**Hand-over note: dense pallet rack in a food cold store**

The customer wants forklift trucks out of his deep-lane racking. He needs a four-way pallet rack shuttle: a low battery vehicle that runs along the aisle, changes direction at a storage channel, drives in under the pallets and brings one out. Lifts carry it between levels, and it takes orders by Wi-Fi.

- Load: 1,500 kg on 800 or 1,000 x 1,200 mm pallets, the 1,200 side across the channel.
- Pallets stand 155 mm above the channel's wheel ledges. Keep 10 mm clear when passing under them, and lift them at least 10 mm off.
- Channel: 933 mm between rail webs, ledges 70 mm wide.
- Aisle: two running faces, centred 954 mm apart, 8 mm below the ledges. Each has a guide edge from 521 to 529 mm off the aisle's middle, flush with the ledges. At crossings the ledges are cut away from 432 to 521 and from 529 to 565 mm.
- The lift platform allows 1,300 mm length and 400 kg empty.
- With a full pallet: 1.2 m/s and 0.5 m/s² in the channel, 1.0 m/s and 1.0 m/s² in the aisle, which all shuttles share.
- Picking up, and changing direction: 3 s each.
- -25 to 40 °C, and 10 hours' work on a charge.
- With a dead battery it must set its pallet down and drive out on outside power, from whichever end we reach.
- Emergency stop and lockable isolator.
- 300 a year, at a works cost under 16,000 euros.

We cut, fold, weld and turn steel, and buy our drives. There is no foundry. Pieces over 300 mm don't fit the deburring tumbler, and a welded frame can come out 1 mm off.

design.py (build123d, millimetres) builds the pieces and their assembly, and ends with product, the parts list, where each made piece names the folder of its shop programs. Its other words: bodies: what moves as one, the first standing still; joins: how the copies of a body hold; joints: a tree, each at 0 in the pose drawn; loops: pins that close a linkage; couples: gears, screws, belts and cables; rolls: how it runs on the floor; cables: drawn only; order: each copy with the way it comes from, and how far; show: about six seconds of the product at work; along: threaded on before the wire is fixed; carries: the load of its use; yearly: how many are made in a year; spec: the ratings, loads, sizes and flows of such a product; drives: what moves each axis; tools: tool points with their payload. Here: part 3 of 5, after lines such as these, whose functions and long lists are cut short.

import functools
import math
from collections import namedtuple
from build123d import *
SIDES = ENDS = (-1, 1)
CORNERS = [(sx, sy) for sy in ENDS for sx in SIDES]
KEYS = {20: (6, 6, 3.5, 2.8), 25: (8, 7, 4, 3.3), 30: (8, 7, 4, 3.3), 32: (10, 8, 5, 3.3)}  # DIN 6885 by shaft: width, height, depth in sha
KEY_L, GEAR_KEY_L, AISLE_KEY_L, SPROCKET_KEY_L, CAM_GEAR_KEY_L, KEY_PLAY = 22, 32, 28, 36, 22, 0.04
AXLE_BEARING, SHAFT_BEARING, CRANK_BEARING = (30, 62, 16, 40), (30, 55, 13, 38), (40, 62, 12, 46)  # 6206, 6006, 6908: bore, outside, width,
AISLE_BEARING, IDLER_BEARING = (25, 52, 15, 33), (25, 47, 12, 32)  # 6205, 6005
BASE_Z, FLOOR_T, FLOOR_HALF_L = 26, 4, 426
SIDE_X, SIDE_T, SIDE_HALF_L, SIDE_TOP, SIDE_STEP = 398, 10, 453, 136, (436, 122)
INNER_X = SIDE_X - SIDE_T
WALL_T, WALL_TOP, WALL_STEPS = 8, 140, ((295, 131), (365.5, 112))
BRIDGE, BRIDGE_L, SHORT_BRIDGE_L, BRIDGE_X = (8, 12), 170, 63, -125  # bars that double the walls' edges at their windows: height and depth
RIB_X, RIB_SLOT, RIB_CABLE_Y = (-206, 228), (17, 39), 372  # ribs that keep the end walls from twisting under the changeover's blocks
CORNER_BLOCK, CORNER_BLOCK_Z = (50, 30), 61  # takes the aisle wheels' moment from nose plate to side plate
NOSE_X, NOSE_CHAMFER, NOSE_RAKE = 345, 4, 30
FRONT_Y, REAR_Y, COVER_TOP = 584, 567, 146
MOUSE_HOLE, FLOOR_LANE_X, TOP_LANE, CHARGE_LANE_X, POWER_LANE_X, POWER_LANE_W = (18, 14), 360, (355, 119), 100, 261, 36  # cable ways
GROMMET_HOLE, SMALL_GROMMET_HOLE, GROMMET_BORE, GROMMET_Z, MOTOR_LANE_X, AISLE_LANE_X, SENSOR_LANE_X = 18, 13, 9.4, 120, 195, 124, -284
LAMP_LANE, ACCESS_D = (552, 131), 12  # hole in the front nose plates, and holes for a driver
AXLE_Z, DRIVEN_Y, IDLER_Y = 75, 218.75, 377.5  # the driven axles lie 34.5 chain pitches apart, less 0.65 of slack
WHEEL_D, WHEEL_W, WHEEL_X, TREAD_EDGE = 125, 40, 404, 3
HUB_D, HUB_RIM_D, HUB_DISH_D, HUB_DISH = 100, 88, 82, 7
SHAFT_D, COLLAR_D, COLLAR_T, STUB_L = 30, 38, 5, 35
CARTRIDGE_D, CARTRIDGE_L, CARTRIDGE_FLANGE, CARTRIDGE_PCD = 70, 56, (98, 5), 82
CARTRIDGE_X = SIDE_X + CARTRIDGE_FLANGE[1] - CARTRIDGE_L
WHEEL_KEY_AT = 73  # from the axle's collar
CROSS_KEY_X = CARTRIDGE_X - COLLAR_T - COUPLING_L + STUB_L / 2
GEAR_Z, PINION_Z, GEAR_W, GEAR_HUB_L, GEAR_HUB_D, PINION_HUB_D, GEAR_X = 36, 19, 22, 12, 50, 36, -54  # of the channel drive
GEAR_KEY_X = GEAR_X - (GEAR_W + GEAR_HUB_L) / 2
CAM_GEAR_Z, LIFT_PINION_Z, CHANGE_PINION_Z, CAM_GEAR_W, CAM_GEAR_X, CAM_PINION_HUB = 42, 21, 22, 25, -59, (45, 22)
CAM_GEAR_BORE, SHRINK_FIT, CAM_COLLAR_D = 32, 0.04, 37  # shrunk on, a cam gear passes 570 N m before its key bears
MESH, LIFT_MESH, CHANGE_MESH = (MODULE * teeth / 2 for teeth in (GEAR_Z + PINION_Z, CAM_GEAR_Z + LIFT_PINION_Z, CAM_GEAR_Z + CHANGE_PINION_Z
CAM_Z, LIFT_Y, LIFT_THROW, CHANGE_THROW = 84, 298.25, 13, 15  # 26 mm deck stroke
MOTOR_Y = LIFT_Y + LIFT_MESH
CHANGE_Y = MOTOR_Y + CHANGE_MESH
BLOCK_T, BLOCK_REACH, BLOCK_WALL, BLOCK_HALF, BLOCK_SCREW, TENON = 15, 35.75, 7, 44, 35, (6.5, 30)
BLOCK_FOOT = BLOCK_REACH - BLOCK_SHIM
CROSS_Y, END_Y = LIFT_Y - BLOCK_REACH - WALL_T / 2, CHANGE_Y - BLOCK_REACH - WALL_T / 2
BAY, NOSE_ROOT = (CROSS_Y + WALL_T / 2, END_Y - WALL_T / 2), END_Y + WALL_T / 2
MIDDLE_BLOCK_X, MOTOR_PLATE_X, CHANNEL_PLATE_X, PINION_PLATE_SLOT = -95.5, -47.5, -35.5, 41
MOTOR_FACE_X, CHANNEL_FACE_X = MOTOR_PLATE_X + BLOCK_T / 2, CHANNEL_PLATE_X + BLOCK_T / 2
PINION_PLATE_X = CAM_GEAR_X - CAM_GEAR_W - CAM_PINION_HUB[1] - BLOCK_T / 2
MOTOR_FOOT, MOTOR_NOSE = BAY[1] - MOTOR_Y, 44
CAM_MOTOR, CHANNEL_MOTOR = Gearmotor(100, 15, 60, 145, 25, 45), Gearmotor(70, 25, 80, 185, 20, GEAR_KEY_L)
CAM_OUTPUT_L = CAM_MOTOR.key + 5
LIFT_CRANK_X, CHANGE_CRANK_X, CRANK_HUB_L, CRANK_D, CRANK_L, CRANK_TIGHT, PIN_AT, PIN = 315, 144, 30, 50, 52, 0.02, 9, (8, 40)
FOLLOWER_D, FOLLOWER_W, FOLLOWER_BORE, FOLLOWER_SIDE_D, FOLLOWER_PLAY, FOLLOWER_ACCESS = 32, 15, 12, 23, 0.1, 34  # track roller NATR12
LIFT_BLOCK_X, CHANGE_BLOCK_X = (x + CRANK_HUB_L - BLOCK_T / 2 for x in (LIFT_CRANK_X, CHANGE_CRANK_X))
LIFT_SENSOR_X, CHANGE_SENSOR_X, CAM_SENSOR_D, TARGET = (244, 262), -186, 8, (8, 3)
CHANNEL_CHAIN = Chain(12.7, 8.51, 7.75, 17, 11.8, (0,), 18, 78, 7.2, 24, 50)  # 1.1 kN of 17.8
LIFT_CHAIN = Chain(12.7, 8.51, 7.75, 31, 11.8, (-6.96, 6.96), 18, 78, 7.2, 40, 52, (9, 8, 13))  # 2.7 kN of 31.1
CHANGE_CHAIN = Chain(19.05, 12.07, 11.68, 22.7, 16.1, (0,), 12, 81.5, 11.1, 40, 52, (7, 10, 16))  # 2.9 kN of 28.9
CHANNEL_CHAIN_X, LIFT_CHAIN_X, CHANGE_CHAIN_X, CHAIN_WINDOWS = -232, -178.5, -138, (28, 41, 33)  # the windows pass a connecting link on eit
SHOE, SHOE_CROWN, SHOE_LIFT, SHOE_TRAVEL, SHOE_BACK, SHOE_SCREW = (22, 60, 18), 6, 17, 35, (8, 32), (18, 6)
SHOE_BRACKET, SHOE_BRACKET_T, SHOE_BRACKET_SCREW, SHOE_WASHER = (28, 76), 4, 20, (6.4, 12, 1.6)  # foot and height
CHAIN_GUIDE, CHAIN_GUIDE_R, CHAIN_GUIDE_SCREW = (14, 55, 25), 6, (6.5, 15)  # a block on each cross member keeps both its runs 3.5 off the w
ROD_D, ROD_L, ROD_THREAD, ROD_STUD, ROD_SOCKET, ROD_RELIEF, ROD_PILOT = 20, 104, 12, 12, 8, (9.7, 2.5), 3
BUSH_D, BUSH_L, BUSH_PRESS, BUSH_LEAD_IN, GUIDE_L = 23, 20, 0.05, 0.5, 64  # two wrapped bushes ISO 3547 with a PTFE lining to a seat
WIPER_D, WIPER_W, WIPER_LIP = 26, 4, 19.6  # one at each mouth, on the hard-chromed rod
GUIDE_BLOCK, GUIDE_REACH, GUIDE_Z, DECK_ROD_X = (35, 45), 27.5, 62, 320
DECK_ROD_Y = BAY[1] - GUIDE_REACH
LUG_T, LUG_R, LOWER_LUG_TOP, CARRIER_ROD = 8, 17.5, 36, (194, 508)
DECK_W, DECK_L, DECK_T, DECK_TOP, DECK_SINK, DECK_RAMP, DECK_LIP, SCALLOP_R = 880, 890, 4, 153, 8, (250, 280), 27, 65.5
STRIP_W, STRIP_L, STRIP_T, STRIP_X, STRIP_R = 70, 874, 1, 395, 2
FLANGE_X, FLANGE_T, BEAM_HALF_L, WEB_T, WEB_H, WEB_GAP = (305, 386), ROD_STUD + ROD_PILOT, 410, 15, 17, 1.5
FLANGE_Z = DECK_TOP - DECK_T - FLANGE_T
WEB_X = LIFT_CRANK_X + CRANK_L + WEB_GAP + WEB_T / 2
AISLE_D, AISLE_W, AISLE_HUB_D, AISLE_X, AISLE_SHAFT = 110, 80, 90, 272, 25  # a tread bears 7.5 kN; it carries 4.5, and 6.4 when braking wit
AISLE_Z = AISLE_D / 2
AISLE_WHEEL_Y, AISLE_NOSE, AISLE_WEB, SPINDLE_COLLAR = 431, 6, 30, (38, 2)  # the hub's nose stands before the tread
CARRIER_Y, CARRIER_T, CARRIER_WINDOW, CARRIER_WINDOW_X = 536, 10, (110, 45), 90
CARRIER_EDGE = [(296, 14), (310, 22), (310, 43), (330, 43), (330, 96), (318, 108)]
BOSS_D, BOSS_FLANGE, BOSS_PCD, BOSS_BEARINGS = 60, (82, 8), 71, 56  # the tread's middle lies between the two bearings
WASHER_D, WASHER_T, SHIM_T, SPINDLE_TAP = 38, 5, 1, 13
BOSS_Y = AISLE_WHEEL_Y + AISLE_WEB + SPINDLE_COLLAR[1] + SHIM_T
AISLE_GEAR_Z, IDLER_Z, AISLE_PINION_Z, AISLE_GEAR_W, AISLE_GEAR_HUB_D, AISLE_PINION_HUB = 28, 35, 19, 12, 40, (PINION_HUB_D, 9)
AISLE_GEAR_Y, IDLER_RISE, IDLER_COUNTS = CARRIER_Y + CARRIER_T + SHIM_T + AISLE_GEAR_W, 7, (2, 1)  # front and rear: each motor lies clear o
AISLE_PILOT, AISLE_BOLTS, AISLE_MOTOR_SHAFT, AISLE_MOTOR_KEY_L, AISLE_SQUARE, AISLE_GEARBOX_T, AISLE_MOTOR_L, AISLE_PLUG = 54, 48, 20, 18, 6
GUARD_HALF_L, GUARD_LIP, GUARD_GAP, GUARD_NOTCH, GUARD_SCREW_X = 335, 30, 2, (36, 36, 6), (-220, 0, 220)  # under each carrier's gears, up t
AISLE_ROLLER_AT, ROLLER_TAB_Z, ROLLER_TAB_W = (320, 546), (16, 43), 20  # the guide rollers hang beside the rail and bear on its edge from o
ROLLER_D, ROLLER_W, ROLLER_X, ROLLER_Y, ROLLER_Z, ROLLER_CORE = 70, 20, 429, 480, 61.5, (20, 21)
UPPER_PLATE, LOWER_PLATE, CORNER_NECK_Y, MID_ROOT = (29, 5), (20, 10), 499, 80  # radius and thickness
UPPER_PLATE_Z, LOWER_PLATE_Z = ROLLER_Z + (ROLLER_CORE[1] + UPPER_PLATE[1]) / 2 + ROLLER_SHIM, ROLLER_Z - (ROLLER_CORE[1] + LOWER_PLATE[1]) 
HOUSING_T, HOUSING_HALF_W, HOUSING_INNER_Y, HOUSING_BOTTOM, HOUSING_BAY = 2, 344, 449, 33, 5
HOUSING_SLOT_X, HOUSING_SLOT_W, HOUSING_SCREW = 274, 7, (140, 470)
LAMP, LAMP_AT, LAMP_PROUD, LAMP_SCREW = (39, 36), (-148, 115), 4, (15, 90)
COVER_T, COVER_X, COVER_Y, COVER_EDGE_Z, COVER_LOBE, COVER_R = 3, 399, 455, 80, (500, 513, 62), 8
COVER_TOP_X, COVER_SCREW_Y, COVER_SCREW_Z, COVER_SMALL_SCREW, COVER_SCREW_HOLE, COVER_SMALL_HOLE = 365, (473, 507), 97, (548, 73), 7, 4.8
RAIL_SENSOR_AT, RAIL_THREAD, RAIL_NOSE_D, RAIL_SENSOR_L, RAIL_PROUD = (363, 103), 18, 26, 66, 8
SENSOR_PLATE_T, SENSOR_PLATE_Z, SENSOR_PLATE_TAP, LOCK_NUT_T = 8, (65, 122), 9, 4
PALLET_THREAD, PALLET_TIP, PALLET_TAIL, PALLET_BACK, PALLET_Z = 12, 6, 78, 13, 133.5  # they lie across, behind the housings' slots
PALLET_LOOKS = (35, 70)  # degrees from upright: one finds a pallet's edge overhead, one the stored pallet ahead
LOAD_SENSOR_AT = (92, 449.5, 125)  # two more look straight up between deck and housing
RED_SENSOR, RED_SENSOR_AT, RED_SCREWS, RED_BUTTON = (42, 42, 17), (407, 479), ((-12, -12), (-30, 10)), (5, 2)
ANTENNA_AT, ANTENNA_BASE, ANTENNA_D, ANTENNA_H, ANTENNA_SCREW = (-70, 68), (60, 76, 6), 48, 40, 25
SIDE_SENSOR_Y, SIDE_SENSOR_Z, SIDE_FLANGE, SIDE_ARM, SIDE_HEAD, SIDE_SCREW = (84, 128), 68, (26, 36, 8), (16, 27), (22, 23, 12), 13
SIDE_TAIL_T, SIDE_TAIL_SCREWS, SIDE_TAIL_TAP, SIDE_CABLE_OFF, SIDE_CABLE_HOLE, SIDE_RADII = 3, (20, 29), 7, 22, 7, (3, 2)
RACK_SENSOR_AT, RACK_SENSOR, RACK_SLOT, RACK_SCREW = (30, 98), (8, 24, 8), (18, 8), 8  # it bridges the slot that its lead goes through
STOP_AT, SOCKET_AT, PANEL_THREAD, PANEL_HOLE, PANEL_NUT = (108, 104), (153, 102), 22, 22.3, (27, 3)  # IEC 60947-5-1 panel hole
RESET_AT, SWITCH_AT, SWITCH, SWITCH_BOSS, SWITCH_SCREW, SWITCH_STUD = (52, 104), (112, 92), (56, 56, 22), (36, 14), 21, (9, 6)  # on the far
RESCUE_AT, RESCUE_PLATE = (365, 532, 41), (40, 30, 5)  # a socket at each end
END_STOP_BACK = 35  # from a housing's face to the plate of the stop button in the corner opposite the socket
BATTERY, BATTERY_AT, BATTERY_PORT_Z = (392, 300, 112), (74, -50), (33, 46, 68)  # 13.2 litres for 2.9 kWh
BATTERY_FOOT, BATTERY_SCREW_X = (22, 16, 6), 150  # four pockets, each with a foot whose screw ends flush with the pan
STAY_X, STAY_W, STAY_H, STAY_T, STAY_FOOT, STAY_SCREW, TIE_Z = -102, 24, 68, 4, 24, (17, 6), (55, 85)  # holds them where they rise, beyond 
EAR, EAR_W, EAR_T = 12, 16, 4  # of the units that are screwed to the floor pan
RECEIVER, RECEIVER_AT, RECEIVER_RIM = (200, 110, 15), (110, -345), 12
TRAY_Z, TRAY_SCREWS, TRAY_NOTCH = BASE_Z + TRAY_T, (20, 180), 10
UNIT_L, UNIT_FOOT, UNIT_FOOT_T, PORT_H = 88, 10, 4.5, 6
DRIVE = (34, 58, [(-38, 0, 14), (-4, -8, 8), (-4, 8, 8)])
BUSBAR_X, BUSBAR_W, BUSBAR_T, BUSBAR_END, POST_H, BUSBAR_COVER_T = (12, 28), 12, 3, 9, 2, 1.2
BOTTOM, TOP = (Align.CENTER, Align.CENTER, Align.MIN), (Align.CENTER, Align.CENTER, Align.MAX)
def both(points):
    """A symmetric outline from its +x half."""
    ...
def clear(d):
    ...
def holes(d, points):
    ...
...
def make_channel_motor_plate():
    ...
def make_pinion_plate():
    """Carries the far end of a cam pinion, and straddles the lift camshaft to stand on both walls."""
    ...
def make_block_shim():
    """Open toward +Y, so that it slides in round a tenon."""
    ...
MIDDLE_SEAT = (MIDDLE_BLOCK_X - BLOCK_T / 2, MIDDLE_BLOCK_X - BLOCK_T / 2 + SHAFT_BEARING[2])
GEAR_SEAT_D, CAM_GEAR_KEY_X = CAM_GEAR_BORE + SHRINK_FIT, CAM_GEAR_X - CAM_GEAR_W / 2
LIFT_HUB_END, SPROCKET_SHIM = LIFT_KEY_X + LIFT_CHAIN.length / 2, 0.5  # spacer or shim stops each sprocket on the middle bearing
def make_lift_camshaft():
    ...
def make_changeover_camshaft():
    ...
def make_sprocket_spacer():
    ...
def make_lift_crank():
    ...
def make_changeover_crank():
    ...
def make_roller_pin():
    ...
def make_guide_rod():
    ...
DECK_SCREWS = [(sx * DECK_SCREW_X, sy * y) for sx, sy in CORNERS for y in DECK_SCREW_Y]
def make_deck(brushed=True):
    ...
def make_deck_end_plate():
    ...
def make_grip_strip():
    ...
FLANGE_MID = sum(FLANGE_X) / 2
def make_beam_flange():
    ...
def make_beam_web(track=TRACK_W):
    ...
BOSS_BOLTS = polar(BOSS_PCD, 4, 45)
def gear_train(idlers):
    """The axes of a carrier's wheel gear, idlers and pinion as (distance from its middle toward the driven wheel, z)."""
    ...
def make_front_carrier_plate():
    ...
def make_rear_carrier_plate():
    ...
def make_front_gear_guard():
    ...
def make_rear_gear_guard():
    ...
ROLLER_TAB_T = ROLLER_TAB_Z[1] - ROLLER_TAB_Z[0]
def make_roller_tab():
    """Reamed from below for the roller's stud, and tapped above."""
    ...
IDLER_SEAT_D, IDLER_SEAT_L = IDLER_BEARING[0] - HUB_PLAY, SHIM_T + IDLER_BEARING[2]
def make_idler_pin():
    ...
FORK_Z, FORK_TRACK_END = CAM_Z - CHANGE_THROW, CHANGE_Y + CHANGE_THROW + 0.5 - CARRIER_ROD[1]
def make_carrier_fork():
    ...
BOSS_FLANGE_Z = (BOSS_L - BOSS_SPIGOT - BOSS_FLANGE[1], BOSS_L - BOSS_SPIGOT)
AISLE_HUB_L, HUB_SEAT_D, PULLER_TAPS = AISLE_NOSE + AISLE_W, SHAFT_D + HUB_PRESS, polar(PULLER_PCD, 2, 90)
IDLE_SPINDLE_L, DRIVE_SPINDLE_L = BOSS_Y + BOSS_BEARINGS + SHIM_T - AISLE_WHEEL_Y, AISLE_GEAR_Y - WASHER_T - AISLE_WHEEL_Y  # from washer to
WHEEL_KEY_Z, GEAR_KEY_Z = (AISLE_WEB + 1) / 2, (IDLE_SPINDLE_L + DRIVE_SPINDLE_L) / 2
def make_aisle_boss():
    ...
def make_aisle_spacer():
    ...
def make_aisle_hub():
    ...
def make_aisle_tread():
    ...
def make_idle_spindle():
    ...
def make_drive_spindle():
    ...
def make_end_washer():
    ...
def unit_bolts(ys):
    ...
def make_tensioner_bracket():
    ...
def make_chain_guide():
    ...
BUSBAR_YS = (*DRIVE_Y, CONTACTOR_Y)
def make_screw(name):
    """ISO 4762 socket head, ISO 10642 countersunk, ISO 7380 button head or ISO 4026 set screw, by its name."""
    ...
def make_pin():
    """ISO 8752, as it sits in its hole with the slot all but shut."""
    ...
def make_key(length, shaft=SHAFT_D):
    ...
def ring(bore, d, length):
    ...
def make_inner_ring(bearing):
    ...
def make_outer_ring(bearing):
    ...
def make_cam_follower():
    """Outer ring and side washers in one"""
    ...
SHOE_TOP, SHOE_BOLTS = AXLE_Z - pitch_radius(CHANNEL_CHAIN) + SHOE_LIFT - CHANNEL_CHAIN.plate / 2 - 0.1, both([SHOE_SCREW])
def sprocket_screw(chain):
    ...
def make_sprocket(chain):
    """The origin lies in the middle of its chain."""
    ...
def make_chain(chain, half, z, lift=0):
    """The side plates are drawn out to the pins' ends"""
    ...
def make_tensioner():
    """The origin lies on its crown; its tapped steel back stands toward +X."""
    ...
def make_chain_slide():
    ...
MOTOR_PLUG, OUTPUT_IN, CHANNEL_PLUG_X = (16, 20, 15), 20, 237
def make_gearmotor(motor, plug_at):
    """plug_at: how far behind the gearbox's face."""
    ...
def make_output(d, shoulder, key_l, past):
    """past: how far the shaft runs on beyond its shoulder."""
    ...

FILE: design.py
def make_grommet(hole, bore=GROMMET_BORE, t=WALL_T):
    half, lip = t / 2, hole + 0.4 * (hole - bore)
    return plain_turned([(bore, -half - 2), (lip, -half - 2, 1), (lip, -half), (hole, -half), (hole, half), (lip, half), (lip, half + 2, 1), (bore, half + 2)])


def make_busbar_cover():
    """A channel over both bars; its barbs catch under their outer edges."""
    half, t, top = (BUSBAR_X[1] - BUSBAR_X[0] + BUSBAR_W) / 2 + 0.2, BUSBAR_COVER_T, BUSBAR_T + 4
    outside = [(half + t, top + t), (half + t, -1.6), (half, -1.6), (half - 0.8, -0.3), (half - 0.8, 0), (half, 0), (half, top)]
    with BuildPart() as cover:
        with BuildSketch(Plane.XZ):
            Polygon(*both(outside), align=None)
        extrude(amount=(BUSBAR_YS[-1] - BUSBAR_YS[0]) / 2 + BUSBAR_END + 6, both=True)
    return cover.part


def make_wiper():
    """Its lip is at z = 0."""
    return plain_turned([(WIPER_LIP, 0), (WIPER_D, 0), (WIPER_D, WIPER_W, 0.4), (BUSH_D, WIPER_W), (WIPER_LIP, 0.8)])


def make_cable_tie():
    """Round the stay and the cables that lie against it."""
    width = STAY_T + 5.4
    with BuildPart() as tie:
        with BuildSketch():
            with Locations((STAY_T - width / 2, 0)):
                RectangleRounded(width + 2, STAY_W + 2, 1)
                Rectangle(width, STAY_W, mode=Mode.SUBTRACT)
            with Locations((STAY_T + 2.5, 0)):
                Rectangle(4, 5)
        extrude(amount=1.8, both=True)
    return tie.part


def make_blanking_plug():
    d, tip = FOLLOWER_ACCESS, -SIDE_T - 3
    return plain_turned([(0, 0), (d - 2.4, 0), (d - 2.4, tip), (d - 1, tip), (d + 0.8, -SIDE_T), (d - 0.2, -SIDE_T), (d - 0.2, 0), (d + 4, 0), (d + 4, 1.5, 1), (0, 1.5)])


RAIL_TAIL = RAIL_SENSOR_L / 3


def make_rail_sensor():
    """Looks ahead and down, for the end of the rail."""
    tip = RAIL_SENSOR_L - RAIL_TAIL
    lens = Plane((0, 0, tip - 7), x_dir=(0, 1, 0), z_dir=(-0.55, 0, 1))
    with BuildPart() as sensor:
        turned([(0, -RAIL_TAIL), (RAIL_THREAD, -RAIL_TAIL, 1), (RAIL_THREAD, RAIL_TAIL), (RAIL_NOSE_D, RAIL_TAIL, 1), (RAIL_NOSE_D, tip + 2), (0, tip + 2)])
        split(bisect_by=lens, keep=Keep.BOTTOM)
        drilled(RAIL_NOSE_D - 8, 3, lens, [(0, 0)])
    return sensor.part


def make_pallet_sensor():
    """Its lens lies at the origin and looks along +X."""
    with BuildPart() as sensor:
        turned([(0, -PALLET_TAIL), (PALLET_THREAD, -PALLET_TAIL, 0.8), (PALLET_THREAD, PALLET_TIP, 0.8), (0, PALLET_TIP)])
        drilled(6, 2, Plane.YZ.offset(PALLET_THREAD / 2), [(0, 0)])
    return sensor.part


def make_distance_sensor():
    """Hangs under a lower corner plate, in that plate's frame. Its window looks toward +Y."""
    (width, depth, height), (d, proud), x, y = RED_SENSOR, RED_BUTTON, RED_SENSOR_AT[0] - ROLLER_X, RED_SENSOR_AT[1] - ROLLER_Y
    with BuildPart() as sensor:
        with BuildSketch():
            with Locations((x, y)):
                RectangleRounded(width, depth, 2)
            holes(clear(4), RED_SCREWS)
        extrude(amount=-height)
        drilled(7.6, 4, underside_of(2 * height), [(u, -v) for u, v in RED_SCREWS])
        with Locations((x, y + depth / 2, -height / 2)):
            Box(width - 9, 3, height - 7, mode=Mode.SUBTRACT)
        with Locations((x + width / 2, y - depth / 2 + d + 1, d / 2 + 1 - height)):
            Cylinder(d / 2, 2 * proud, rotation=(0, 90, 0))
    return sensor.part


def make_floor_unit(unit, window=0, fins=0):
    """A case with an ear at each end; window: the diameter of one that looks down."""
    length, width, height = unit
    with BuildPart() as case:
        Box(*unit, align=BOTTOM)
        chamfer(case.edges().group_by(Axis.Z)[-1], 1)
        Box(length + 2 * EAR, EAR_W, EAR_T, align=BOTTOM)
        drilled(clear(4), EAR_T, Plane.XY.offset(EAR_T), ears(unit))
        if window:
            drilled(window, 1.5, underside_of(0), [(0, 0)])
        if fins:
            with Locations((0, 0, height)), GridLocations(0, width / (fins + 1), 1, fins):
                Box(length, 3, 8, mode=Mode.SUBTRACT)
    return case.part


def make_side_sensor():
    width, height, depth = SIDE_HEAD
    front = SIDE_FLANGE[2] + SIDE_ARM[1]
    with BuildPart() as sensor:
        with BuildSketch(Plane.XY.offset(front)):
            RectangleRounded(width, height, 2)
        extrude(amount=depth)
        with Locations((SIDE_ARM[0] / 2, 0, front)):
            Box(SIDE_TAIL_T, 12, front - SIDE_TAIL_SCREWS[0] + 5, align=(Align.MIN, Align.CENTER, Align.MAX))
        drilled(clear(3), SIDE_TAIL_T, Plane.YZ.offset(SIDE_ARM[0] / 2 + SIDE_TAIL_T), [(0, z) for z in SIDE_TAIL_SCREWS])
        with Locations((0, 0, front + depth)):
            Box(6, height - 8, 1, mode=Mode.SUBTRACT)
    return sensor.part


def make_rack_sensor():
    with BuildPart() as sensor:
        Box(*RACK_SENSOR, align=BOTTOM)
        chamfer(sensor.edges().group_by(Axis.Z)[-1], 0.8)
        with Locations((0, 0, RACK_SENSOR[2])), Locations(*RACK_BOLTS):
            CounterBoreHole(clear(3) / 2, 3, 2)
        drilled(5, 0.6, Plane.XY.offset(RACK_SENSOR[2]), [(0, 0)])  # the lens
    return sensor.part


CAM_SENSOR_L, CAM_SENSOR_GAP = 30, 1


def make_cam_sensor():
    return plain_turned([(0, 0), (CAM_SENSOR_D, 0, 0.5), (CAM_SENSOR_D, CAM_SENSOR_L, 0.5), (0, CAM_SENSOR_L)])


def make_lock_nut(d, across, t=LOCK_NUT_T):
    with BuildPart() as nut:
        with BuildSketch():
            RegularPolygon(across / 2, 6, major_radius=False)
            holes(d, [(0, 0)])
        extrude(amount=t)
    return nut.part


def make_antenna():
    width, height, t = ANTENNA_BASE
    with BuildPart() as antenna:
        with BuildSketch():
            RectangleRounded(width, height, 22)
        extrude(amount=t)
        with BuildSketch(Plane.XZ):
            with BuildLine():
                Polyline((0, ANTENNA_H), (0, t), (ANTENNA_D / 2, t), (ANTENNA_D / 2 - 1, ANTENNA_H - 22))
                EllipticalCenterArc((0, ANTENNA_H - 22), ANTENNA_D / 2 - 1, 22, 0, arc_size=90)
            make_face()
        revolve(axis=Axis.Z)
        drilled(clear(4), t, Plane.XY.offset(t), [(s * ANTENNA_SCREW, 0) for s in SIDES])
        drilled(8.4, ANTENNA_H, Plane.XY.offset(t + ANTENNA_H), [(s * ANTENNA_SCREW, 0) for s in SIDES])
    return antenna.part


PANEL_DEPTH = 28


def make_stop_button():
    return plain_turned([(0, -PANEL_DEPTH), (PANEL_THREAD, -PANEL_DEPTH, 1), (PANEL_THREAD, 0), (28, 0), (28, 3), (18, 3), (18, 7), (32, 7, 1), (32, 15, 3), (0, 16)])


def make_reset_button():
    return plain_turned([(0, -PANEL_DEPTH), (PANEL_THREAD, -PANEL_DEPTH, 1), (PANEL_THREAD, 0), (28, 0), (28, 8, 1), (22, 8), (22, 6), (0, 6)])


def make_rescue_socket():
    return plain_turned([(0, -PANEL_DEPTH), (PANEL_THREAD, -PANEL_DEPTH, 1), (PANEL_THREAD, 0), (27, 0), (27, 3), (23, 3), (23, 14, 0.5), (19, 14), (19, 4), (0, 4)])


def make_main_switch():
    """Its boss, with both studs, reaches through the side plate."""
    width, height, depth = SWITCH
    with BuildPart() as switch:
        with BuildSketch():
            RectangleRounded(width, height, 7)
        extrude(amount=depth)
        Cylinder(SWITCH_BOSS[0] / 2, SWITCH_BOSS[1], align=TOP)
        with Locations((0, 0, depth)):
            Cylinder(20, 3, align=BOTTOM)
            Box(38, 10, 15, align=BOTTOM)
        drilled(clear(4), depth, Plane.XY.offset(depth), SWITCH_BOLTS)
        drilled(7.6, depth - SIDE_FLANGE[2], Plane.XY.offset(depth), SWITCH_BOLTS)
    return switch.part


def make_service_socket():
    with BuildPart() as socket:
        Cylinder(PANEL_THREAD / 2, PANEL_DEPTH, align=TOP)
        with BuildSketch():
            RectangleRounded(32, 28, 3)
        extrude(amount=5)
        with Locations((0, 0, 5)):
            Box(26, 22, 4, align=TOP, mode=Mode.SUBTRACT)
    return socket.part


LAMP_DEPTH, LAMP_TAP = 12, 10


def make_lamp():
    drop = LAMP_SCREW[1] - LAMP_AT[1]
    with BuildPart() as lamp:
        with BuildSketch():
            RectangleRounded(*LAMP, 2)
        extrude(amount=HOUSING_T + LAMP_PROUD)
        fillet(lamp.edges().group_by(Axis.Z)[-1], 1)
        with BuildSketch():
            with Locations((0, (drop - 6 + LAMP[1] / 2 + 3) / 2)):
                RectangleRounded(LAMP[0] + 6, LAMP[1] / 2 + 9 - drop, 3)
        extrude(amount=-LAMP_DEPTH)
        drilled(4, LAMP_TAP, Plane.XY, [(s * LAMP_SCREW[0], drop) for s in SIDES])
    return lamp.part


POWER_PLUG, DATA_PLUG, DATA_PLUG_X = (15, 28, 28), (12, 16, 12), -54  # on the pack's rear face
POWER_PLUG_X, BATTERY_BACK = BATTERY_AT[0] + (BATTERY[0] - POWER_PLUG[0]) / 2, BATTERY_AT[1] + BATTERY[1] / 2


def make_battery():
    (length, width, height), (pocket, reach, foot) = BATTERY, BATTERY_FOOT
    with BuildPart() as pack:
        Box(*BATTERY, align=BOTTOM)
        fillet(pack.edges().filter_by(Axis.Y), 4)
        with BuildSketch(Plane.XY.offset(height)):  # the pockets serve as grips too
            with Locations(*[(x, math.copysign(width / 2, y)) for x, y in BATTERY_BOLTS]):
                RectangleRounded(pocket, 2 * reach, 4)
        extrude(amount=foot - height, mode=Mode.SUBTRACT)
        drilled(clear(5), foot, Plane.XY.offset(foot), BATTERY_BOLTS)
        for x, plug, z in ((POWER_PLUG_X, POWER_PLUG, BATTERY_PORT_Z[1]), (DATA_PLUG_X, DATA_PLUG, BATTERY_PORT_Z[2])):
            with Locations((x - BATTERY_AT[0], (width + plug[1]) / 2, z - BASE_Z)):
                Box(*plug)
    return pack.part


def make_receiver():
    length, width, height = RECEIVER
    with BuildPart() as pad:
        with BuildSketch(Plane.XY.offset(-FLOOR_T)):
            RectangleRounded(length, width, 4)
        extrude(amount=height)
        Box(length + 2 * RECEIVER_RIM, width - 10, 4, align=BOTTOM)
        drilled(clear(4), 4, Plane.XY.offset(4), RECEIVER_BOLTS)
    return pad.part


def make_unit(unit, posts=False, fins=0):
    width, height, ports = unit
    top = Plane.XY.offset(height)
    with BuildPart() as box:
        Box(UNIT_L, width, height, align=BOTTOM)
        chamfer(box.edges().group_by(Axis.Z)[-1], 1)
        Box(UNIT_L + 2 * UNIT_FOOT, 16, UNIT_FOOT_T, align=BOTTOM)
        drilled(clear(4), UNIT_FOOT_T, Plane.XY.offset(UNIT_FOOT_T), unit_bolts([0]))
        for x, y, d in ports:
            with Locations((x, y, height - 1)):
                Cylinder(d / 2, PORT_H + 1, align=BOTTOM)
        if fins:
            with Locations((0, -width / 2, height / 2)), GridLocations(UNIT_L / (fins + 1), 0, fins, 1):
                Box(4, 6, height - 12, mode=Mode.SUBTRACT)
        if posts:
            with Locations(*[(x, 0, height) for x in BUSBAR_X]):
                Cylinder(5, POST_H, align=BOTTOM)
            drilled(4, 10, top.offset(POST_H), [(x, 0) for x in BUSBAR_X])
    return box.part


# ---------------------------------------------------------------- where the copies stand

UP, DOWN = (0, 0, 1), (0, 0, -1)


def pose(origin, z_dir, x_dir):
    return Location(Plane(origin, x_dir=x_dir, z_dir=z_dir))


def on_x(x, y, z, way=1):
    """A round piece along x, its keyway up."""
    return pose((x, y, z), (way, 0, 0), UP)


def on_y(x, y, z, way):
    return pose((x, y, z), (0, way, 0), UP)


def lengthwise(x, y, z, sy=1):
    return pose((x, y, z), (sy, 0, 0), (0, sy, 0))


def crosswise(x, y, z, sx=1):
    return pose((x, y, z), (0, -sx, 0), (sx, 0, 0))


def lying(x, y, z, sx=1, sy=1):
    return pose((x, y, z), (0, 0, sx * sy), (sx, 0, 0))


def hanging(x, y, z):
    return pose((x, y, z), DOWN, (1, 0, 0))


def on_wall(x, y, z, sx, foot):
    return pose((x, y, z), (sx, 0, 0), (0, foot, 0))


def outside(y, z, off=0, sx=-1):
    """On the outer face of a side plate: the antenna's, or the far one."""
    return lengthwise(sx * (SIDE_X + off), y, z, sx)


def bolted(place, reach, way=1):
    """The heads of the two screws that draw a block to the wall so far from its origin."""
    return [place * pose((way * (reach + WALL_T), s * BLOCK_SCREW, 0), (way, 0, 0), UP) for s in SIDES]


def meshed(turn, teeth, mate, bearing):
    """How far a gear is turned to mesh with one that is turned so; bearing: the way from that one to it. Its set screw comes near the top."""
    angle, step = bearing + 180 - 180 / mate + (bearing - turn) * teeth / mate, 360 / mate
    return angle + step * round((180 - angle) / step)


def aisle_gears(sy, idlers):
    """Wheel gear, idlers and pinion of a carrier, their teeth in mesh."""
    axes, teeth, turns = gear_train(idlers), [AISLE_GEAR_Z, *[IDLER_Z] * idlers, AISLE_PINION_Z], [0]
    for (u, z), (next_u, next_z), count, mate in zip(axes, axes[1:], teeth, teeth[1:]):
        turns.append(meshed(turns[-1], count, mate, math.degrees(math.atan2(u - next_u, next_z - z))))
    return [on_y(sy * u, sy * AISLE_GEAR_Y, z, -sy) * Rot(0, 0, turn) for (u, z), turn in zip(axes, turns)]


def spots(places, points, z):
    return [place * Pos(x, y, z) for place in places for x, y in points]


def along(places, *zs):
    return [place * Pos(0, 0, z) for place in places for z in zs]


def keyed(place, d, middle):
    return place * pose((d / 2 - KEYS[d][2], 0, middle), (1, 0, 0), UP)


def set_screw(place, bore, z):
    return place * Location(under(bore + 16, z))


WHEELS = [(sx, y) for y in WHEEL_YS for sx in SIDES]
CARTRIDGES = [on_x(sx * CARTRIDGE_X, y, AXLE_Z, sx) for sx, y in WHEELS]
HUBS = along(CARTRIDGES, CARTRIDGE_L)
COUPLINGS = [on_x(sx * (CARTRIDGE_X - COLLAR_T), y, AXLE_Z, -sx) for sx, y in WHEELS[:4]]
CROSS_SHAFTS, LIFT_SHAFTS, CHANGE_SHAFTS = ([on_x(0, sy * y, z) for sy in ENDS] for y, z in ((DRIVEN_Y, AXLE_Z), (LIFT_Y, CAM_Z), (CHANGE_Y, CAM_Z)))
LIFT_CRANKS, CHANGE_CRANKS = ([on_x(sx * x, sy * y, CAM_Z, sx) for sx, sy in CORNERS] for x, y in ((LIFT_CRANK_X, LIFT_Y), (CHANGE_CRANK_X, CHANGE_Y)))
CRANK_BLOCKS = [on_wall(sx * x, sy * y, CAM_Z, sx, -sy) for x, y in ((LIFT_BLOCK_X, LIFT_Y), (CHANGE_BLOCK_X, CHANGE_Y)) for sx, sy in CORNERS]
MIDDLE_BLOCKS = [on_wall(MIDDLE_BLOCK_X, sy * y, CAM_Z, -1, -sy) for y in (LIFT_Y, CHANGE_Y) for sy in ENDS]
CHANNEL_PLATE = on_wall(CHANNEL_PLATE_X, DRIVEN_Y, AXLE_Z, 1, 1)
MOTOR_PLATES = [on_wall(MOTOR_PLATE_X, sy * MOTOR_Y, CAM_Z, 1, sy) for sy in ENDS]
PINION_PLATES = [lengthwise(PINION_PLATE_X, sy * MOTOR_Y, CAM_Z, sy) for sy in ENDS]
SHIMMED = [*CRANK_BLOCKS, *MIDDLE_BLOCKS, CHANNEL_PLATE, *(on_wall(PINION_PLATE_X, sy * LIFT_Y, CAM_Z, 1, -sy) for sy in ENDS)]
SHAFT_BEARINGS = along([*MIDDLE_BLOCKS, CHANNEL_PLATE], BLOCK_T / 2 - SHAFT_BEARING[2])
FOOT_SCREWS = [screw for places, reach in ((SHIMMED, BLOCK_REACH), (MOTOR_PLATES + PINION_PLATES, MOTOR_FOOT)) for place in places for screw in bolted(place, reach)]
CHANNEL_MOTOR_Y = DRIVEN_Y - MESH
GEARMOTORS = [on_x(CHANNEL_FACE_X, CHANNEL_MOTOR_Y, AXLE_Z, -1), *(on_x(MOTOR_FACE_X, sy * MOTOR_Y, CAM_Z, -1) for sy in ENDS)]
OUTPUTS = [place * Rot(0, 0, meshed(0, *teeth, -90)) for place, teeth in zip(GEARMOTORS, ((GEAR_Z, PINION_Z), (CAM_GEAR_Z, LIFT_PINION_Z), (CAM_GEAR_Z, CHANGE_PINION_Z)))]
PINIONS = along(OUTPUTS[:1], CHANNEL_FACE_X - GEAR_X) + along(OUTPUTS[1:], MOTOR_FACE_X - CAM_GEAR_X)
CRANK_BEARINGS = along(CRANK_BLOCKS, BLOCK_T / 2 - CRANK_BEARING[2]) + along(PINIONS[1:], CAM_HUB_END)
GEAR, CAM_GEARS = on_x(GEAR_X, DRIVEN_Y, AXLE_Z, -1), [on_x(CAM_GEAR_X, y, CAM_Z, -1) for y in (-LIFT_Y, CHANGE_Y)]
SPROCKETS = {chain: [on_x(x, sy * y, z, way) for sy in ENDS]
             for chain, x, y, z, way in ((CHANNEL_CHAIN, CHANNEL_CHAIN_X, DRIVEN_Y, AXLE_Z, -1), (LIFT_CHAIN, LIFT_CHAIN_X, LIFT_Y, CAM_Z, 1), (CHANGE_CHAIN, CHANGE_CHAIN_X, CHANGE_Y, CAM_Z, 1))}
SPROCKET_KEYS = [keyed(p, SHAFT_D, hub_middle(chain)) for chain, places in SPROCKETS.items() for p in places]
KEYS_AT = [*(keyed(p, SHAFT_D, WHEEL_KEY_AT) for p in CARTRIDGES), *(keyed(p, SHAFT_D, STUB_KEY_AT) for p in CARTRIDGES[:4]),
           *(keyed(p, SHAFT_D, sx * CROSS_KEY_X) for p in CROSS_SHAFTS for sx in SIDES), *SPROCKET_KEYS[:2]]
SET_SCREWS = [*(set_screw(p, SHAFT_D, STUB_L / 2) for p in COUPLINGS), *(set_screw(p, SHAFT_D, sprocket_screw(chain)) for chain, places in SPROCKETS.items() for p in places),
              *(set_screw(p, gear.bore, gear.screw) for p, gear in zip([GEAR, *PINIONS], (CHANNEL_GEAR, CHANNEL_PINION, LIFT_PINION, CHANGE_PINION)))]
CAM_SENSORS = [*(on_y(x, LIFT_Y - SHAFT_D / 2 - CAM_SENSOR_GAP, CAM_Z, -1) for x in LIFT_SENSOR_X), *(on_y(CHANGE_SENSOR_X, sy * (CHANGE_Y - CRANK_D / 2 - CAM_SENSOR_GAP), CAM_Z, -sy) for sy in ENDS)]
CAM_NUTS = [p * Pos(0, 0, BLOCK_REACH - d / 2 - CAM_SENSOR_GAP - LOCK_NUT_T) for p, d in zip(CAM_SENSORS, (SHAFT_D, SHAFT_D, CRANK_D, CRANK_D))]
GROMMETS = [*(on_y(x, sy * CROSS_Y, GROMMET_Z, 1) for sy in ENDS for x in (MOTOR_LANE_X, AISLE_LANE_X)), *(on_y(AISLE_LANE_X, sy * END_Y, GROMMET_Z, 1) for sy in ENDS)]
SMALL_GROMMETS = [*(on_y(sx * TOP_LANE[0], sy * y, TOP_LANE[1], 1) for y in (CROSS_Y, END_Y) for sx, sy in CORNERS), *(on_y(x, sy * CROSS_Y, z, 1) for sy in ENDS for x, z in ((SENSOR_LANE_X, GROMMET_Z), LOAD_LANE)),
                  *(on_x(RIB_X[0], sy * RIB_CABLE_Y, CAM_Z) for sy in ENDS), on_x(WALL_T / 2 - NOSE_X, -LAMP_LANE[0], LAMP_LANE[1])]
HIGH_BRIDGE_Z, LOW_BRIDGE_Z, BRIDGE_OFF = WALL_TOP - BRIDGE[0] / 2, BASE_Z + BRIDGE[0] / 2, (WALL_T + BRIDGE[1]) / 2
SHORT_BRIDGES = [*(on_x(x, sy * (END_Y + BRIDGE_OFF), z) for sy in ENDS for x, z in ((CHANGE_CHAIN_X, LOW_BRIDGE_Z), (CHANGE_CHAIN_X, HIGH_BRIDGE_Z), (-CHANGE_CHAIN_X, HIGH_BRIDGE_Z))),
                 *(on_x(CAM_GEAR_KEY_X, END_Y - BRIDGE_OFF, z) for z in (LOW_BRIDGE_Z, HIGH_BRIDGE_Z))]
FOLLOWERS = spots(LIFT_CRANKS, [(-LIFT_THROW, 0)], CRANK_L) + spots(CHANGE_CRANKS, [(-CHANGE_THROW, 0)], CRANK_L)

CARRIERS = [crosswise(0, sy * (CARRIER_Y + CARRIER_T / 2), 0, -sy) for sy in ENDS]
BOSSES = [on_y(sx * AISLE_X, sy * BOSS_Y, AISLE_Z, sy) for sx, sy in CORNERS]
SPINDLES, DRIVEN = along(BOSSES, AISLE_WHEEL_Y - BOSS_Y), [sx == sy for sx, sy in CORNERS]
TRAINS = [aisle_gears(sy, idlers) for sy, idlers in zip(ENDS, IDLER_COUNTS)]
IDLERS, FLIP = [place for train in TRAINS for place in train[1:-1]], Rot(180, 0, 0)
IDLER_PINS = [place * Pos(0, 0, IDLER_SEAT_L) * FLIP for place in IDLERS]
AISLE_OUTPUTS = [train[-1] * Pos(0, 0, AISLE_GEAR_Y - CARRIER_Y) * FLIP for train in TRAINS]
AISLE_SET_SCREWS = [set_screw(train[-1], AISLE_PINION.bore, AISLE_PINION.screw) for train in TRAINS]
AISLE_MOTORS = [pose(place.position, (0, sy, 0), (sy, 0, 0)) for place, sy in zip(AISLE_OUTPUTS, ENDS)]
AISLE_PLUGS = [sy * (AISLE_PLUG[0] - place.position.X) for place, sy in zip(AISLE_MOTORS, ENDS)]
END_WASHERS = [place for p, driven in zip(SPINDLES, DRIVEN) for place in (p * FLIP, p * Pos(0, 0, DRIVE_SPINDLE_L if driven else IDLE_SPINDLE_L))]
AISLE_ROLLERS = [hanging(sx * AISLE_ROLLER_AT[0], sy * AISLE_ROLLER_AT[1], ROLLER_TAB_Z[0]) for sx, sy in CORNERS]
RODS = [*(hanging(sx * DECK_ROD_X, sy * DECK_ROD_Y, FLANGE_Z + ROD_PILOT) for sx, sy in CORNERS), *(Pos(sx * CARRIER_ROD[0], sy * CARRIER_ROD[1], LOWER_LUG_TOP) for sx, sy in CORNERS)]
GUIDES = [*(Pos(sx * DECK_ROD_X, sy * DECK_ROD_Y, GUIDE_Z) for sx, sy in CORNERS), *(Pos(sx * CARRIER_ROD[0], sy * CARRIER_ROD[1], FORK_Z - GUIDE_L / 2) for sx, sy in CORNERS)]
WIPERS = [place for p in GUIDES for place in (p, p * Pos(0, 0, GUIDE_L) * FLIP)]

SHOE_WASHERS = [on_x(SHOE_BRACKET_X + SHOE_BRACKET_T, y, SHOE_TOP + z) for y, z in SHOE_BOLTS]
CHAIN_GUIDE_Y = CROSS_Y - (WALL_T + CHAIN_GUIDE[0]) / 2

ROLLER_SPOTS = [*((sx * ROLLER_X, sy * ROLLER_Y) for sx, sy in CORNERS), *((sx * ROLLER_X, 0) for sx in SIDES)]
UNDER_PLATE_Z = LOWER_PLATE_Z - LOWER_PLATE[1] / 2
RED_SENSORS = [lying(s * ROLLER_X, s * ROLLER_Y, UNDER_PLATE_Z, s, s) for s in SIDES]
FACE_Y = {-1: FRONT_Y, 1: REAR_Y}
RAIL_SENSOR_Y = {sy: face + RAIL_PROUD + RAIL_TAIL - RAIL_SENSOR_L for sy, face in FACE_Y.items()}
RAIL_SENSORS = [on_y(sx * RAIL_SENSOR_AT[0], sy * RAIL_SENSOR_Y[sy], RAIL_SENSOR_AT[1], sy) for sx, sy in CORNERS]
RAIL_NUTS = [on_y(sx * RAIL_SENSOR_AT[0], sy * (COVER_SMALL_SCREW[0] - SENSOR_PLATE_T / 2), RAIL_SENSOR_AT[1], -sy) for sx, sy in CORNERS]
PALLET_SENSORS = [*(on_x(sx * HOUSING_SLOT_X, sy * (FACE_Y[sy] - PALLET_BACK), PALLET_Z, -sx) * Rot(0, 0, sx * sy * PALLET_LOOKS[sx > 0]) for sx, sy in CORNERS),
                  *(on_y(LOAD_SENSOR_AT[0], sy * LOAD_SENSOR_AT[1], LOAD_SENSOR_AT[2], sy) for sy in ENDS)]
PALLET_NUTS = [*(on_x(sx * NOSE_X, sy * (FACE_Y[sy] - PALLET_BACK), PALLET_Z, sx) * Rot(0, 0, 30) for sx, sy in CORNERS), *(on_y(LOAD_SENSOR_AT[0], sy * NOSE_ROOT, LOAD_SENSOR_AT[2], sy) for sy in ENDS)]
SIDE_SENSORS = [outside(-sx * y, SIDE_SENSOR_Z, sx=sx) for sx in SIDES for y in SIDE_SENSOR_Y]
RESCUE_SOCKETS = [on_y(RESCUE_AT[0], sy * (RESCUE_AT[1] + RESCUE_PLATE[2] / 2), RESCUE_AT[2], sy) for sy in ENDS]
END_STOP_Y = {sy: face - END_STOP_BACK for sy, face in FACE_Y.items()}
END_STOPS = [on_y(-RESCUE_AT[0], sy * (END_STOP_Y[sy] + RESCUE_PLATE[2] / 2), RESCUE_AT[2], sy) for sy in ENDS]
PANEL_NUTS = [*(lengthwise(sx * INNER_X, y, z, -sx) for sx, (y, z) in ((-1, STOP_AT), (-1, SOCKET_AT), (1, RESET_AT))), *(p * Pos(0, 0, -RESCUE_PLATE[2]) * FLIP * Rot(0, 0, 30) for p in RESCUE_SOCKETS + END_STOPS)]
LAMP_PLACE = crosswise(LAMP_AT[0], HOUSING_T - FRONT_Y, LAMP_AT[1])
COVER_SCREWS = [place for sx, sy in CORNERS for y in COVER_SCREW_Y for place in (Pos(sx * COVER_TOP_X, sy * y, COVER_TOP), on_x(sx * COVER_X, sy * y, COVER_SCREW_Z, sx))]
BUSBAR_Z = TRAY_Z + DRIVE[1] + POST_H
# Screws in steel, axle caps, pins and guide rods go in with medium threadlocker; the busbars' screws go in dry.
SCREWS = {"Floor screw": "ISO10642 M4x12", "Cartridge screw": "ISO10642 M6x12", "Foot screw": "ISO4762 M8x20", "Gearbox screw": "ISO10642 M6x25", "Set screw": "ISO4026 M6x8",
          "Deck screw": "ISO10642 M6x12", "Boss screw": "ISO10642 M6x16", "Aisle gearbox screw": "ISO10642 M5x20", "Spindle screw": "ISO10642 M6x16", "Guard screw": "ISO7380 M4x10",
          "Roller screw": "ISO4762 M8x35", "Eye screw": "ISO7380 M8x12", "Cover screw": "ISO10642 M5x8", "Small cover screw": "ISO10642 M4x10",
          "Housing screw": "ISO7380 M5x12", "Lamp screw": "ISO7380 M4x10", "Distance sensor screw": "ISO4762 M4x20", "Bracket screw": "ISO4762 M4x16", "Side sensor screw": "ISO4762 M3x8",
          "Switch screw": "ISO4762 M4x16", "Rack sensor screw": "ISO4762 M3x12", "Antenna screw": "ISO7380 M4x12", "Pan screw": "ISO4762 M4x8", "Tray screw": "ISO4762 M4x10", "Battery screw": "ISO4762 M5x10",
          "Unit screw": "ISO4762 M4x10", "Busbar screw": "ISO4762 M4x10", "Board screw": "ISO4762 M3x8", "Tensioner screw": "ISO4762 M6x12", "Chain guide screw": "ISO4762 M4x20"}


def copies(piece, places):
    return [place * piece for place in places]


def screws(name, places):
    return copies(make_screw(SCREWS[name]), places)


if __name__ == "__main__":
    assembly = Compound(children=[
        lengthwise(SIDE_T / 2 - SIDE_X, 0, 0) * make_antenna_side_plate(),  # Antenna side plate-1
        lengthwise(SIDE_X - SIDE_T / 2, 0, 0) * make_side_plate(),  # Side plate-1
        *copies(make_cross_member(), [crosswise(0, sy * CROSS_Y, 0) for sy in ENDS]),  # Cross member
        crosswise(0, -END_Y, 0) * make_front_end_wall(),  # Front end wall-1
        crosswise(0, END_Y, 0) * make_rear_end_wall(),  # Rear end wall-1
        *copies(make_wall_rib(), [lengthwise(x, 0, 0, sy) for sy in ENDS for x in RIB_X]),  # Wall rib
        *copies(make_wall_bridge(), [on_x(BRIDGE_X, sy * (CROSS_Y - BRIDGE_OFF), HIGH_BRIDGE_Z) for sy in ENDS]),  # Wall bridge
        *copies(make_short_bridge(), SHORT_BRIDGES),  # Short bridge
        *copies(make_corner_block(), [on_x(sx * (NOSE_X + INNER_X) / 2, sy * (NOSE_ROOT + CORNER_BLOCK[1] / 2), CORNER_BLOCK_Z) for sx, sy in CORNERS]),  # Corner block
        *copies(make_front_nose_plate(), [lengthwise(sx * (NOSE_X - WALL_T / 2), 0, 0, -1) for sx in SIDES]),  # Front nose plate
        *copies(make_rear_nose_plate(), [lengthwise(sx * (NOSE_X - WALL_T / 2), 0, 0) for sx in SIDES]),  # Rear nose plate
        *copies(make_upper_corner_plate(), [lying(sx * ROLLER_X, sy * ROLLER_Y, UPPER_PLATE_Z, sx, sy) for sx, sy in CORNERS]),  # Upper corner plate
        *copies(make_lower_corner_plate(), [lying(sx * ROLLER_X, sy * ROLLER_Y, LOWER_PLATE_Z, sx, sy) for sx, sy in CORNERS]),  # Lower corner plate
        *copies(make_upper_mid_plate(), [lying(sx * ROLLER_X, 0, UPPER_PLATE_Z, sx) for sx in SIDES]),  # Upper mid plate
        *copies(make_lower_mid_plate(), [lying(sx * ROLLER_X, 0, LOWER_PLATE_Z, sx) for sx in SIDES]),  # Lower mid plate
        *copies(make_corner_bracket(), [lying(sx * (COVER_X - COVER_T), sy * COVER_SCREW_MID, COVER_TOP - COVER_T, sx, sx) for sx, sy in CORNERS]),  # Corner bracket
        *copies(make_sensor_plate(), [crosswise(0, sy * COVER_SMALL_SCREW[0], 0, sx) for sx, sy in CORNERS]),  # Sensor plate
        *copies(make_housing_tab(), [lengthwise(sx * HOUSING_SCREW[0], 0, 0, sy) for sx, sy in CORNERS]),  # Housing tab
        *copies(make_socket_plate(), [*(crosswise(RESCUE_AT[0], sy * RESCUE_AT[1], RESCUE_AT[2]) for sy in ENDS), *(crosswise(-RESCUE_AT[0], sy * END_STOP_Y[sy], RESCUE_AT[2]) for sy in ENDS)]),  # Socket plate
        *copies(make_upper_lug(), [pose((sx * CARRIER_ROD[0], sy * CARRIER_ROD[1], WALL_TOP - LUG_T / 2), UP, (0, -sy, 0)) for sx, sy in CORNERS]),  # Upper lug
        *copies(make_lower_lug(), [pose((sx * CARRIER_ROD[0], sy * CARRIER_ROD[1], LOWER_LUG_TOP - ROD_STUD / 2), UP, (0, -sy, 0)) for sx, sy in CORNERS]),  # Lower lug
        *copies(make_guide_block(), [lying(sx * DECK_ROD_X, sy * DECK_ROD_Y, GUIDE_Z, sy, sy) for sx, sy in CORNERS]),  # Guide block
        Pos(0, 0, BASE_Z - FLOOR_T / 2) * make_floor_pan(),  # Floor pan-1
        *screws("Floor screw", [hanging(x, y, BASE_Z - FLOOR_T) for x, y in FLOOR_SCREWS]),  # Floor screw
        *copies(make_grommet(GROMMET_HOLE), GROMMETS),  # Grommet
        *copies(make_grommet(SMALL_GROMMET_HOLE), SMALL_GROMMETS),  # Small grommet
        *copies(make_grommet(SIDE_CABLE_HOLE, 3.2, SIDE_T), [outside(-sx * y, z, -SIDE_T / 2, sx) for sx in SIDES for y, z in SIDE_CABLE_HOLES]),  # Sensor grommet
        *copies(make_blanking_plug(), [on_x(sx * SIDE_X, sy * LIFT_Y, CAM_Z - LIFT_THROW, sx) for sx, sy in CORNERS]),  # Blanking plug

        *copies(make_cartridge(), CARTRIDGES),  # Cartridge
        *screws("Cartridge screw", spots(CARTRIDGES, CARTRIDGE_BOLTS, CARTRIDGE_L)),  # Cartridge screw
        *copies(make_inner_ring(AXLE_BEARING), along(CARTRIDGES, 0, CARTRIDGE_L - AXLE_BEARING[2])),  # Axle bearing inner
        *copies(make_outer_ring(AXLE_BEARING), along(CARTRIDGES, 0, CARTRIDGE_L - AXLE_BEARING[2])),  # Axle bearing outer
        *copies(make_axle_spacer(), along(CARTRIDGES, AXLE_BEARING[2])),  # Axle spacer
        *copies(make_drive_axle(), CARTRIDGES[:4]),  # Drive axle
        *copies(make_idler_axle(), CARTRIDGES[4:]),  # Idler axle
        *copies(make_wheel_hub(), HUBS),  # Wheel hub
        *copies(make_wheel_tread(), along(HUBS, HUB_L - WHEEL_W / 2)),  # Wheel tread
        *copies(make_axle_cap(), along(HUBS, HUB_L - HUB_DISH)),  # Axle cap
        *copies(make_coupling(), COUPLINGS),  # Coupling
        *copies(make_cross_shaft(), CROSS_SHAFTS),  # Cross shaft
        CHANNEL_PLATE * make_channel_motor_plate(),  # Channel motor plate-1
        GEARMOTORS[0] * make_gearmotor(CHANNEL_MOTOR, CHANNEL_PLUG_X - CHANNEL_FACE_X),  # Channel gearmotor-1
        OUTPUTS[0] * make_output(CHANNEL_MOTOR.shaft, CHANNEL_FACE_X - GEAR_X, CHANNEL_MOTOR.key, GEAR_W + GEAR_HUB_L),  # Channel gearmotor output-1
        GEAR * make_gear(),  # Gear-1
        keyed(GEAR, SHAFT_D, GEAR_X - GEAR_KEY_X) * make_key(GEAR_KEY_L),  # Gear key-1
        PINIONS[0] * make_pinion(),  # Pinion-1
        keyed(PINIONS[0], CHANNEL_MOTOR.shaft, GEAR_X - GEAR_KEY_X) * make_key(CHANNEL_MOTOR.key, CHANNEL_MOTOR.shaft),  # Pinion key-1
        *copies(make_sprocket(CHANNEL_CHAIN), SPROCKETS[CHANNEL_CHAIN]),  # Sprocket
        *copies(make_key(KEY_L), KEYS_AT),  # Key
        lengthwise(CHANNEL_CHAIN_X, 0, 0) * make_chain(CHANNEL_CHAIN, DRIVEN_Y, AXLE_Z, SHOE_LIFT),  # Channel chain-1

        *copies(make_lift_camshaft(), LIFT_SHAFTS),  # Lift camshaft
        *copies(make_changeover_camshaft(), CHANGE_SHAFTS),  # Changeover camshaft
        *copies(make_lift_crank(), LIFT_CRANKS),  # Lift crank
        *copies(make_changeover_crank(), CHANGE_CRANKS),  # Changeover crank
        *copies(make_pin(), [p * pose((0, -PIN[1] / 2, PIN_AT), (0, 1, 0), UP) for p in LIFT_CRANKS + CHANGE_CRANKS]),  # Crank pin
        *copies(make_cam_follower(), FOLLOWERS),  # Cam follower
        *copies(make_roller_pin(), FOLLOWERS),  # Roller pin
        *copies(make_crank_block(), CRANK_BLOCKS),  # Crank block
        *copies(make_inner_ring(CRANK_BEARING), CRANK_BEARINGS),  # Crank bearing inner
        *copies(make_outer_ring(CRANK_BEARING), CRANK_BEARINGS),  # Crank bearing outer
        *copies(make_bearing_block(), MIDDLE_BLOCKS),  # Bearing block
        *copies(make_inner_ring(SHAFT_BEARING), SHAFT_BEARINGS),  # Shaft bearing inner
        *copies(make_outer_ring(SHAFT_BEARING), SHAFT_BEARINGS),  # Shaft bearing outer
        *copies(make_motor_plate(), MOTOR_PLATES),  # Motor plate
        *copies(make_pinion_plate(), PINION_PLATES),  # Pinion plate
        *copies(make_block_shim(), [p * pose((BLOCK_FOOT, 0, 0), (1, 0, 0), (0, 1, 0)) for p in SHIMMED]),  # Block shim
        *screws("Foot screw", FOOT_SCREWS),  # Foot screw
        GEARMOTORS[1] * make_gearmotor(CAM_MOTOR, MOTOR_LANE_X - MOTOR_FACE_X),  # Lift gearmotor-1
        OUTPUTS[1] * make_output(CAM_MOTOR.shaft, MOTOR_FACE_X - CAM_GEAR_X, CAM_MOTOR.key, CAM_OUTPUT_L),  # Lift gearmotor output-1
        GEARMOTORS[2] * make_gearmotor(CAM_MOTOR, MOTOR_LANE_X - MOTOR_FACE_X),  # Changeover gearmotor-1
        OUTPUTS[2] * make_output(CAM_MOTOR.shaft, MOTOR_FACE_X - CAM_GEAR_X, CAM_MOTOR.key, CAM_OUTPUT_L),  # Changeover gearmotor output-1
        *screws("Gearbox screw", spots(GEARMOTORS, MOTOR_BOLTS, BLOCK_T)),  # Gearbox screw
        *copies(make_cam_gear(), CAM_GEARS),  # Cam gear
        *copies(make_key(CAM_GEAR_KEY_L, CAM_GEAR_BORE), [keyed(p, CAM_GEAR_BORE, CAM_GEAR_W / 2) for p in CAM_GEARS]),  # Cam gear key
        PINIONS[1] * make_lift_pinion(),  # Lift pinion-1
        PINIONS[2] * make_changeover_pinion(),  # Changeover pinion-1
        *copies(make_key(CAM_MOTOR.key, CAM_MOTOR.shaft), [keyed(p, CAM_MOTOR.shaft, CAM_OUTPUT_L / 2) for p in PINIONS[1:]]),  # Cam pinion key
        *copies(make_sprocket(LIFT_CHAIN), SPROCKETS[LIFT_CHAIN]),  # Lift sprocket
        *copies(make_sprocket(CHANGE_CHAIN), SPROCKETS[CHANGE_CHAIN]),  # Changeover sprocket
        *copies(make_key(SPROCKET_KEY_L), SPROCKET_KEYS[2:]),  # Sprocket key
        *copies(make_sprocket_spacer(), along(LIFT_SHAFTS, LIFT_HUB_END)),  # Sprocket spacer
        *copies(ring(SHAFT_D + 0.2, CAM_COLLAR_D, SPROCKET_SHIM), along(CHANGE_SHAFTS, MIDDLE_SEAT[0] - SPROCKET_SHIM)),  # Sprocket shim
        *screws("Set screw", SET_SCREWS + AISLE_SET_SCREWS),  # Set screw
        lengthwise(LIFT_CHAIN_X, 0, 0) * make_chain(LIFT_CHAIN, LIFT_Y, CAM_Z),  # Lift chain-1
        lengthwise(CHANGE_CHAIN_X, 0, 0) * make_chain(CHANGE_CHAIN, CHANGE_Y, CAM_Z),  # Changeover chain-1
        Pos(CHANNEL_CHAIN_X, 0, SHOE_TOP) * make_tensioner(),  # Chain tensioner-1
        Pos(SHOE_BRACKET_X, 0, BASE_Z) * make_tensioner_bracket(),  # Tensioner bracket-1
        *copies(ring(*SHOE_WASHER), SHOE_WASHERS),  # Tensioner washer
        *screws("Tensioner screw", along(SHOE_WASHERS, SHOE_WASHER[2])),  # Tensioner screw
        *copies(make_chain_slide(), [Pos(*at, BASE_Z) for at in SLIDE_SPOTS]),  # Chain slide
        *copies(make_chain_guide(), [lengthwise(CHANGE_CHAIN_X, sy * CHAIN_GUIDE_Y, CAM_Z) for sy in ENDS]),  # Chain guide
        *screws("Chain guide screw", [on_y(x, sy * (CHAIN_GUIDE_Y - CHAIN_GUIDE[0] / 2), z, -sy) for sy in ENDS for x, z in CHAIN_GUIDE_BOLTS]),  # Chain guide screw
        *copies(make_cam_sensor(), CAM_SENSORS),  # Cam sensor
        *copies(make_lock_nut(CAM_SENSOR_D, 13), CAM_NUTS),  # Cam sensor nut
        *copies(make_guide_rod(), RODS),  # Guide rod
        *copies(plain_turned(sleeve(ROD_D, BUSH_D + BUSH_PRESS, BUSH_L, 0.4)), along(GUIDES, WIPER_W, GUIDE_L - WIPER_W - BUSH_L)),  # Guide bush
        *copies(make_wiper(), WIPERS),  # Rod wiper

        Pos(0, 0, DECK_TOP) * make_deck(),  # Deck-1
        *copies(make_deck_end_plate(), [crosswise(sx * (DECK_W / 2 - DECK_T), sy * (DECK_L - DECK_T) / 2, DECK_TOP - DECK_T, sx) for sx, sy in CORNERS]),  # Deck end plate
        *copies(make_grip_strip(), [Pos(sx * STRIP_X, 0, DECK_TOP + STRIP_T / 2) for sx in SIDES]),  # Grip strip
        *copies(make_beam_flange(), [lying(sx * FLANGE_MID, 0, FLANGE_Z + FLANGE_T / 2, sx, sx) for sx in SIDES]),  # Beam flange
        *copies(make_beam_web(), [lengthwise(sx * WEB_X, 0, FLANGE_Z) for sx in SIDES]),  # Beam web
        *screws("Deck screw", [Pos(x, y, DECK_TOP) for x, y in DECK_SCREWS]),  # Deck screw

        CARRIERS[0] * make_front_carrier_plate(),  # Front carrier plate-1
        CARRIERS[1] * make_rear_carrier_plate(),  # Rear carrier plate-1
        lying(0, -CARRIER_Y, CARRIER_EDGE[0][1], -1, -1) * make_front_gear_guard(),  # Front gear guard-1
        lying(0, CARRIER_Y, CARRIER_EDGE[0][1]) * make_rear_gear_guard(),  # Rear gear guard-1
        *screws("Guard screw", [hanging(x, sy * (CARRIER_Y + CARRIER_T / 2), CARRIER_EDGE[0][1] - HOUSING_T) for sy in ENDS for x in GUARD_SCREW_X]),  # Guard screw
        *copies(make_carrier_fork(), [lying(sx * CARRIER_ROD[0], sy * CARRIER_ROD[1], FORK_Z, sx, sy) for sx, sy in CORNERS]),  # Carrier fork
        *copies(make_roller_tab(), along(AISLE_ROLLERS, -ROLLER_TAB_T)),  # Roller tab

        *copies(make_aisle_boss(), BOSSES),  # Aisle boss
        *screws("Boss screw", spots(BOSSES, BOSS_BOLTS, BOSS_FLANGE_Z[1] + CARRIER_T)),  # Boss screw
        *copies(make_inner_ring(AISLE_BEARING), along(BOSSES, 0, BOSS_BEARINGS - AISLE_BEARING[2])),  # Aisle bearing inner
        *copies(make_outer_ring(AISLE_BEARING), along(BOSSES, 0, BOSS_BEARINGS - AISLE_BEARING[2])),  # Aisle bearing outer
        *copies(make_aisle_spacer(), along(BOSSES, AISLE_BEARING[2])),  # Aisle spacer
        *copies(ring(AISLE_SHAFT + 0.2, IDLER_BEARING[3], SHIM_T), along(BOSSES, BOSS_BEARINGS) + IDLER_PINS),  # Shim
        *copies(make_idle_spindle(), SPINDLES[1:3]),  # Idle spindle
        *copies(make_drive_spindle(), SPINDLES[::3]),  # Drive spindle
        *copies(make_key(AISLE_KEY_L), [keyed(p, SHAFT_D, WHEEL_KEY_Z) for p in SPINDLES] + [keyed(p, AISLE_SHAFT, GEAR_KEY_Z) for p in SPINDLES[::3]]),  # Aisle key
        *copies(make_aisle_hub(), SPINDLES),  # Aisle hub
        *copies(make_aisle_tread(), along(SPINDLES, AISLE_HUB_L - AISLE_W / 2)),  # Aisle tread
        *copies(make_end_washer(), END_WASHERS),  # End washer
        *screws("Spindle screw", along(END_WASHERS, WASHER_T)),  # Spindle screw
        *copies(make_aisle_gear(), [train[0] for train in TRAINS]),  # Aisle gear
        *copies(make_aisle_idler(), IDLERS),  # Aisle idler
        *copies(make_inner_ring(IDLER_BEARING), IDLERS),  # Idler bearing inner
        *copies(make_outer_ring(IDLER_BEARING), IDLERS),  # Idler bearing outer
        *copies(make_idler_pin(), IDLER_PINS),  # Idler pin
        *copies(make_aisle_pinion(), [train[-1] for train in TRAINS]),  # Aisle pinion
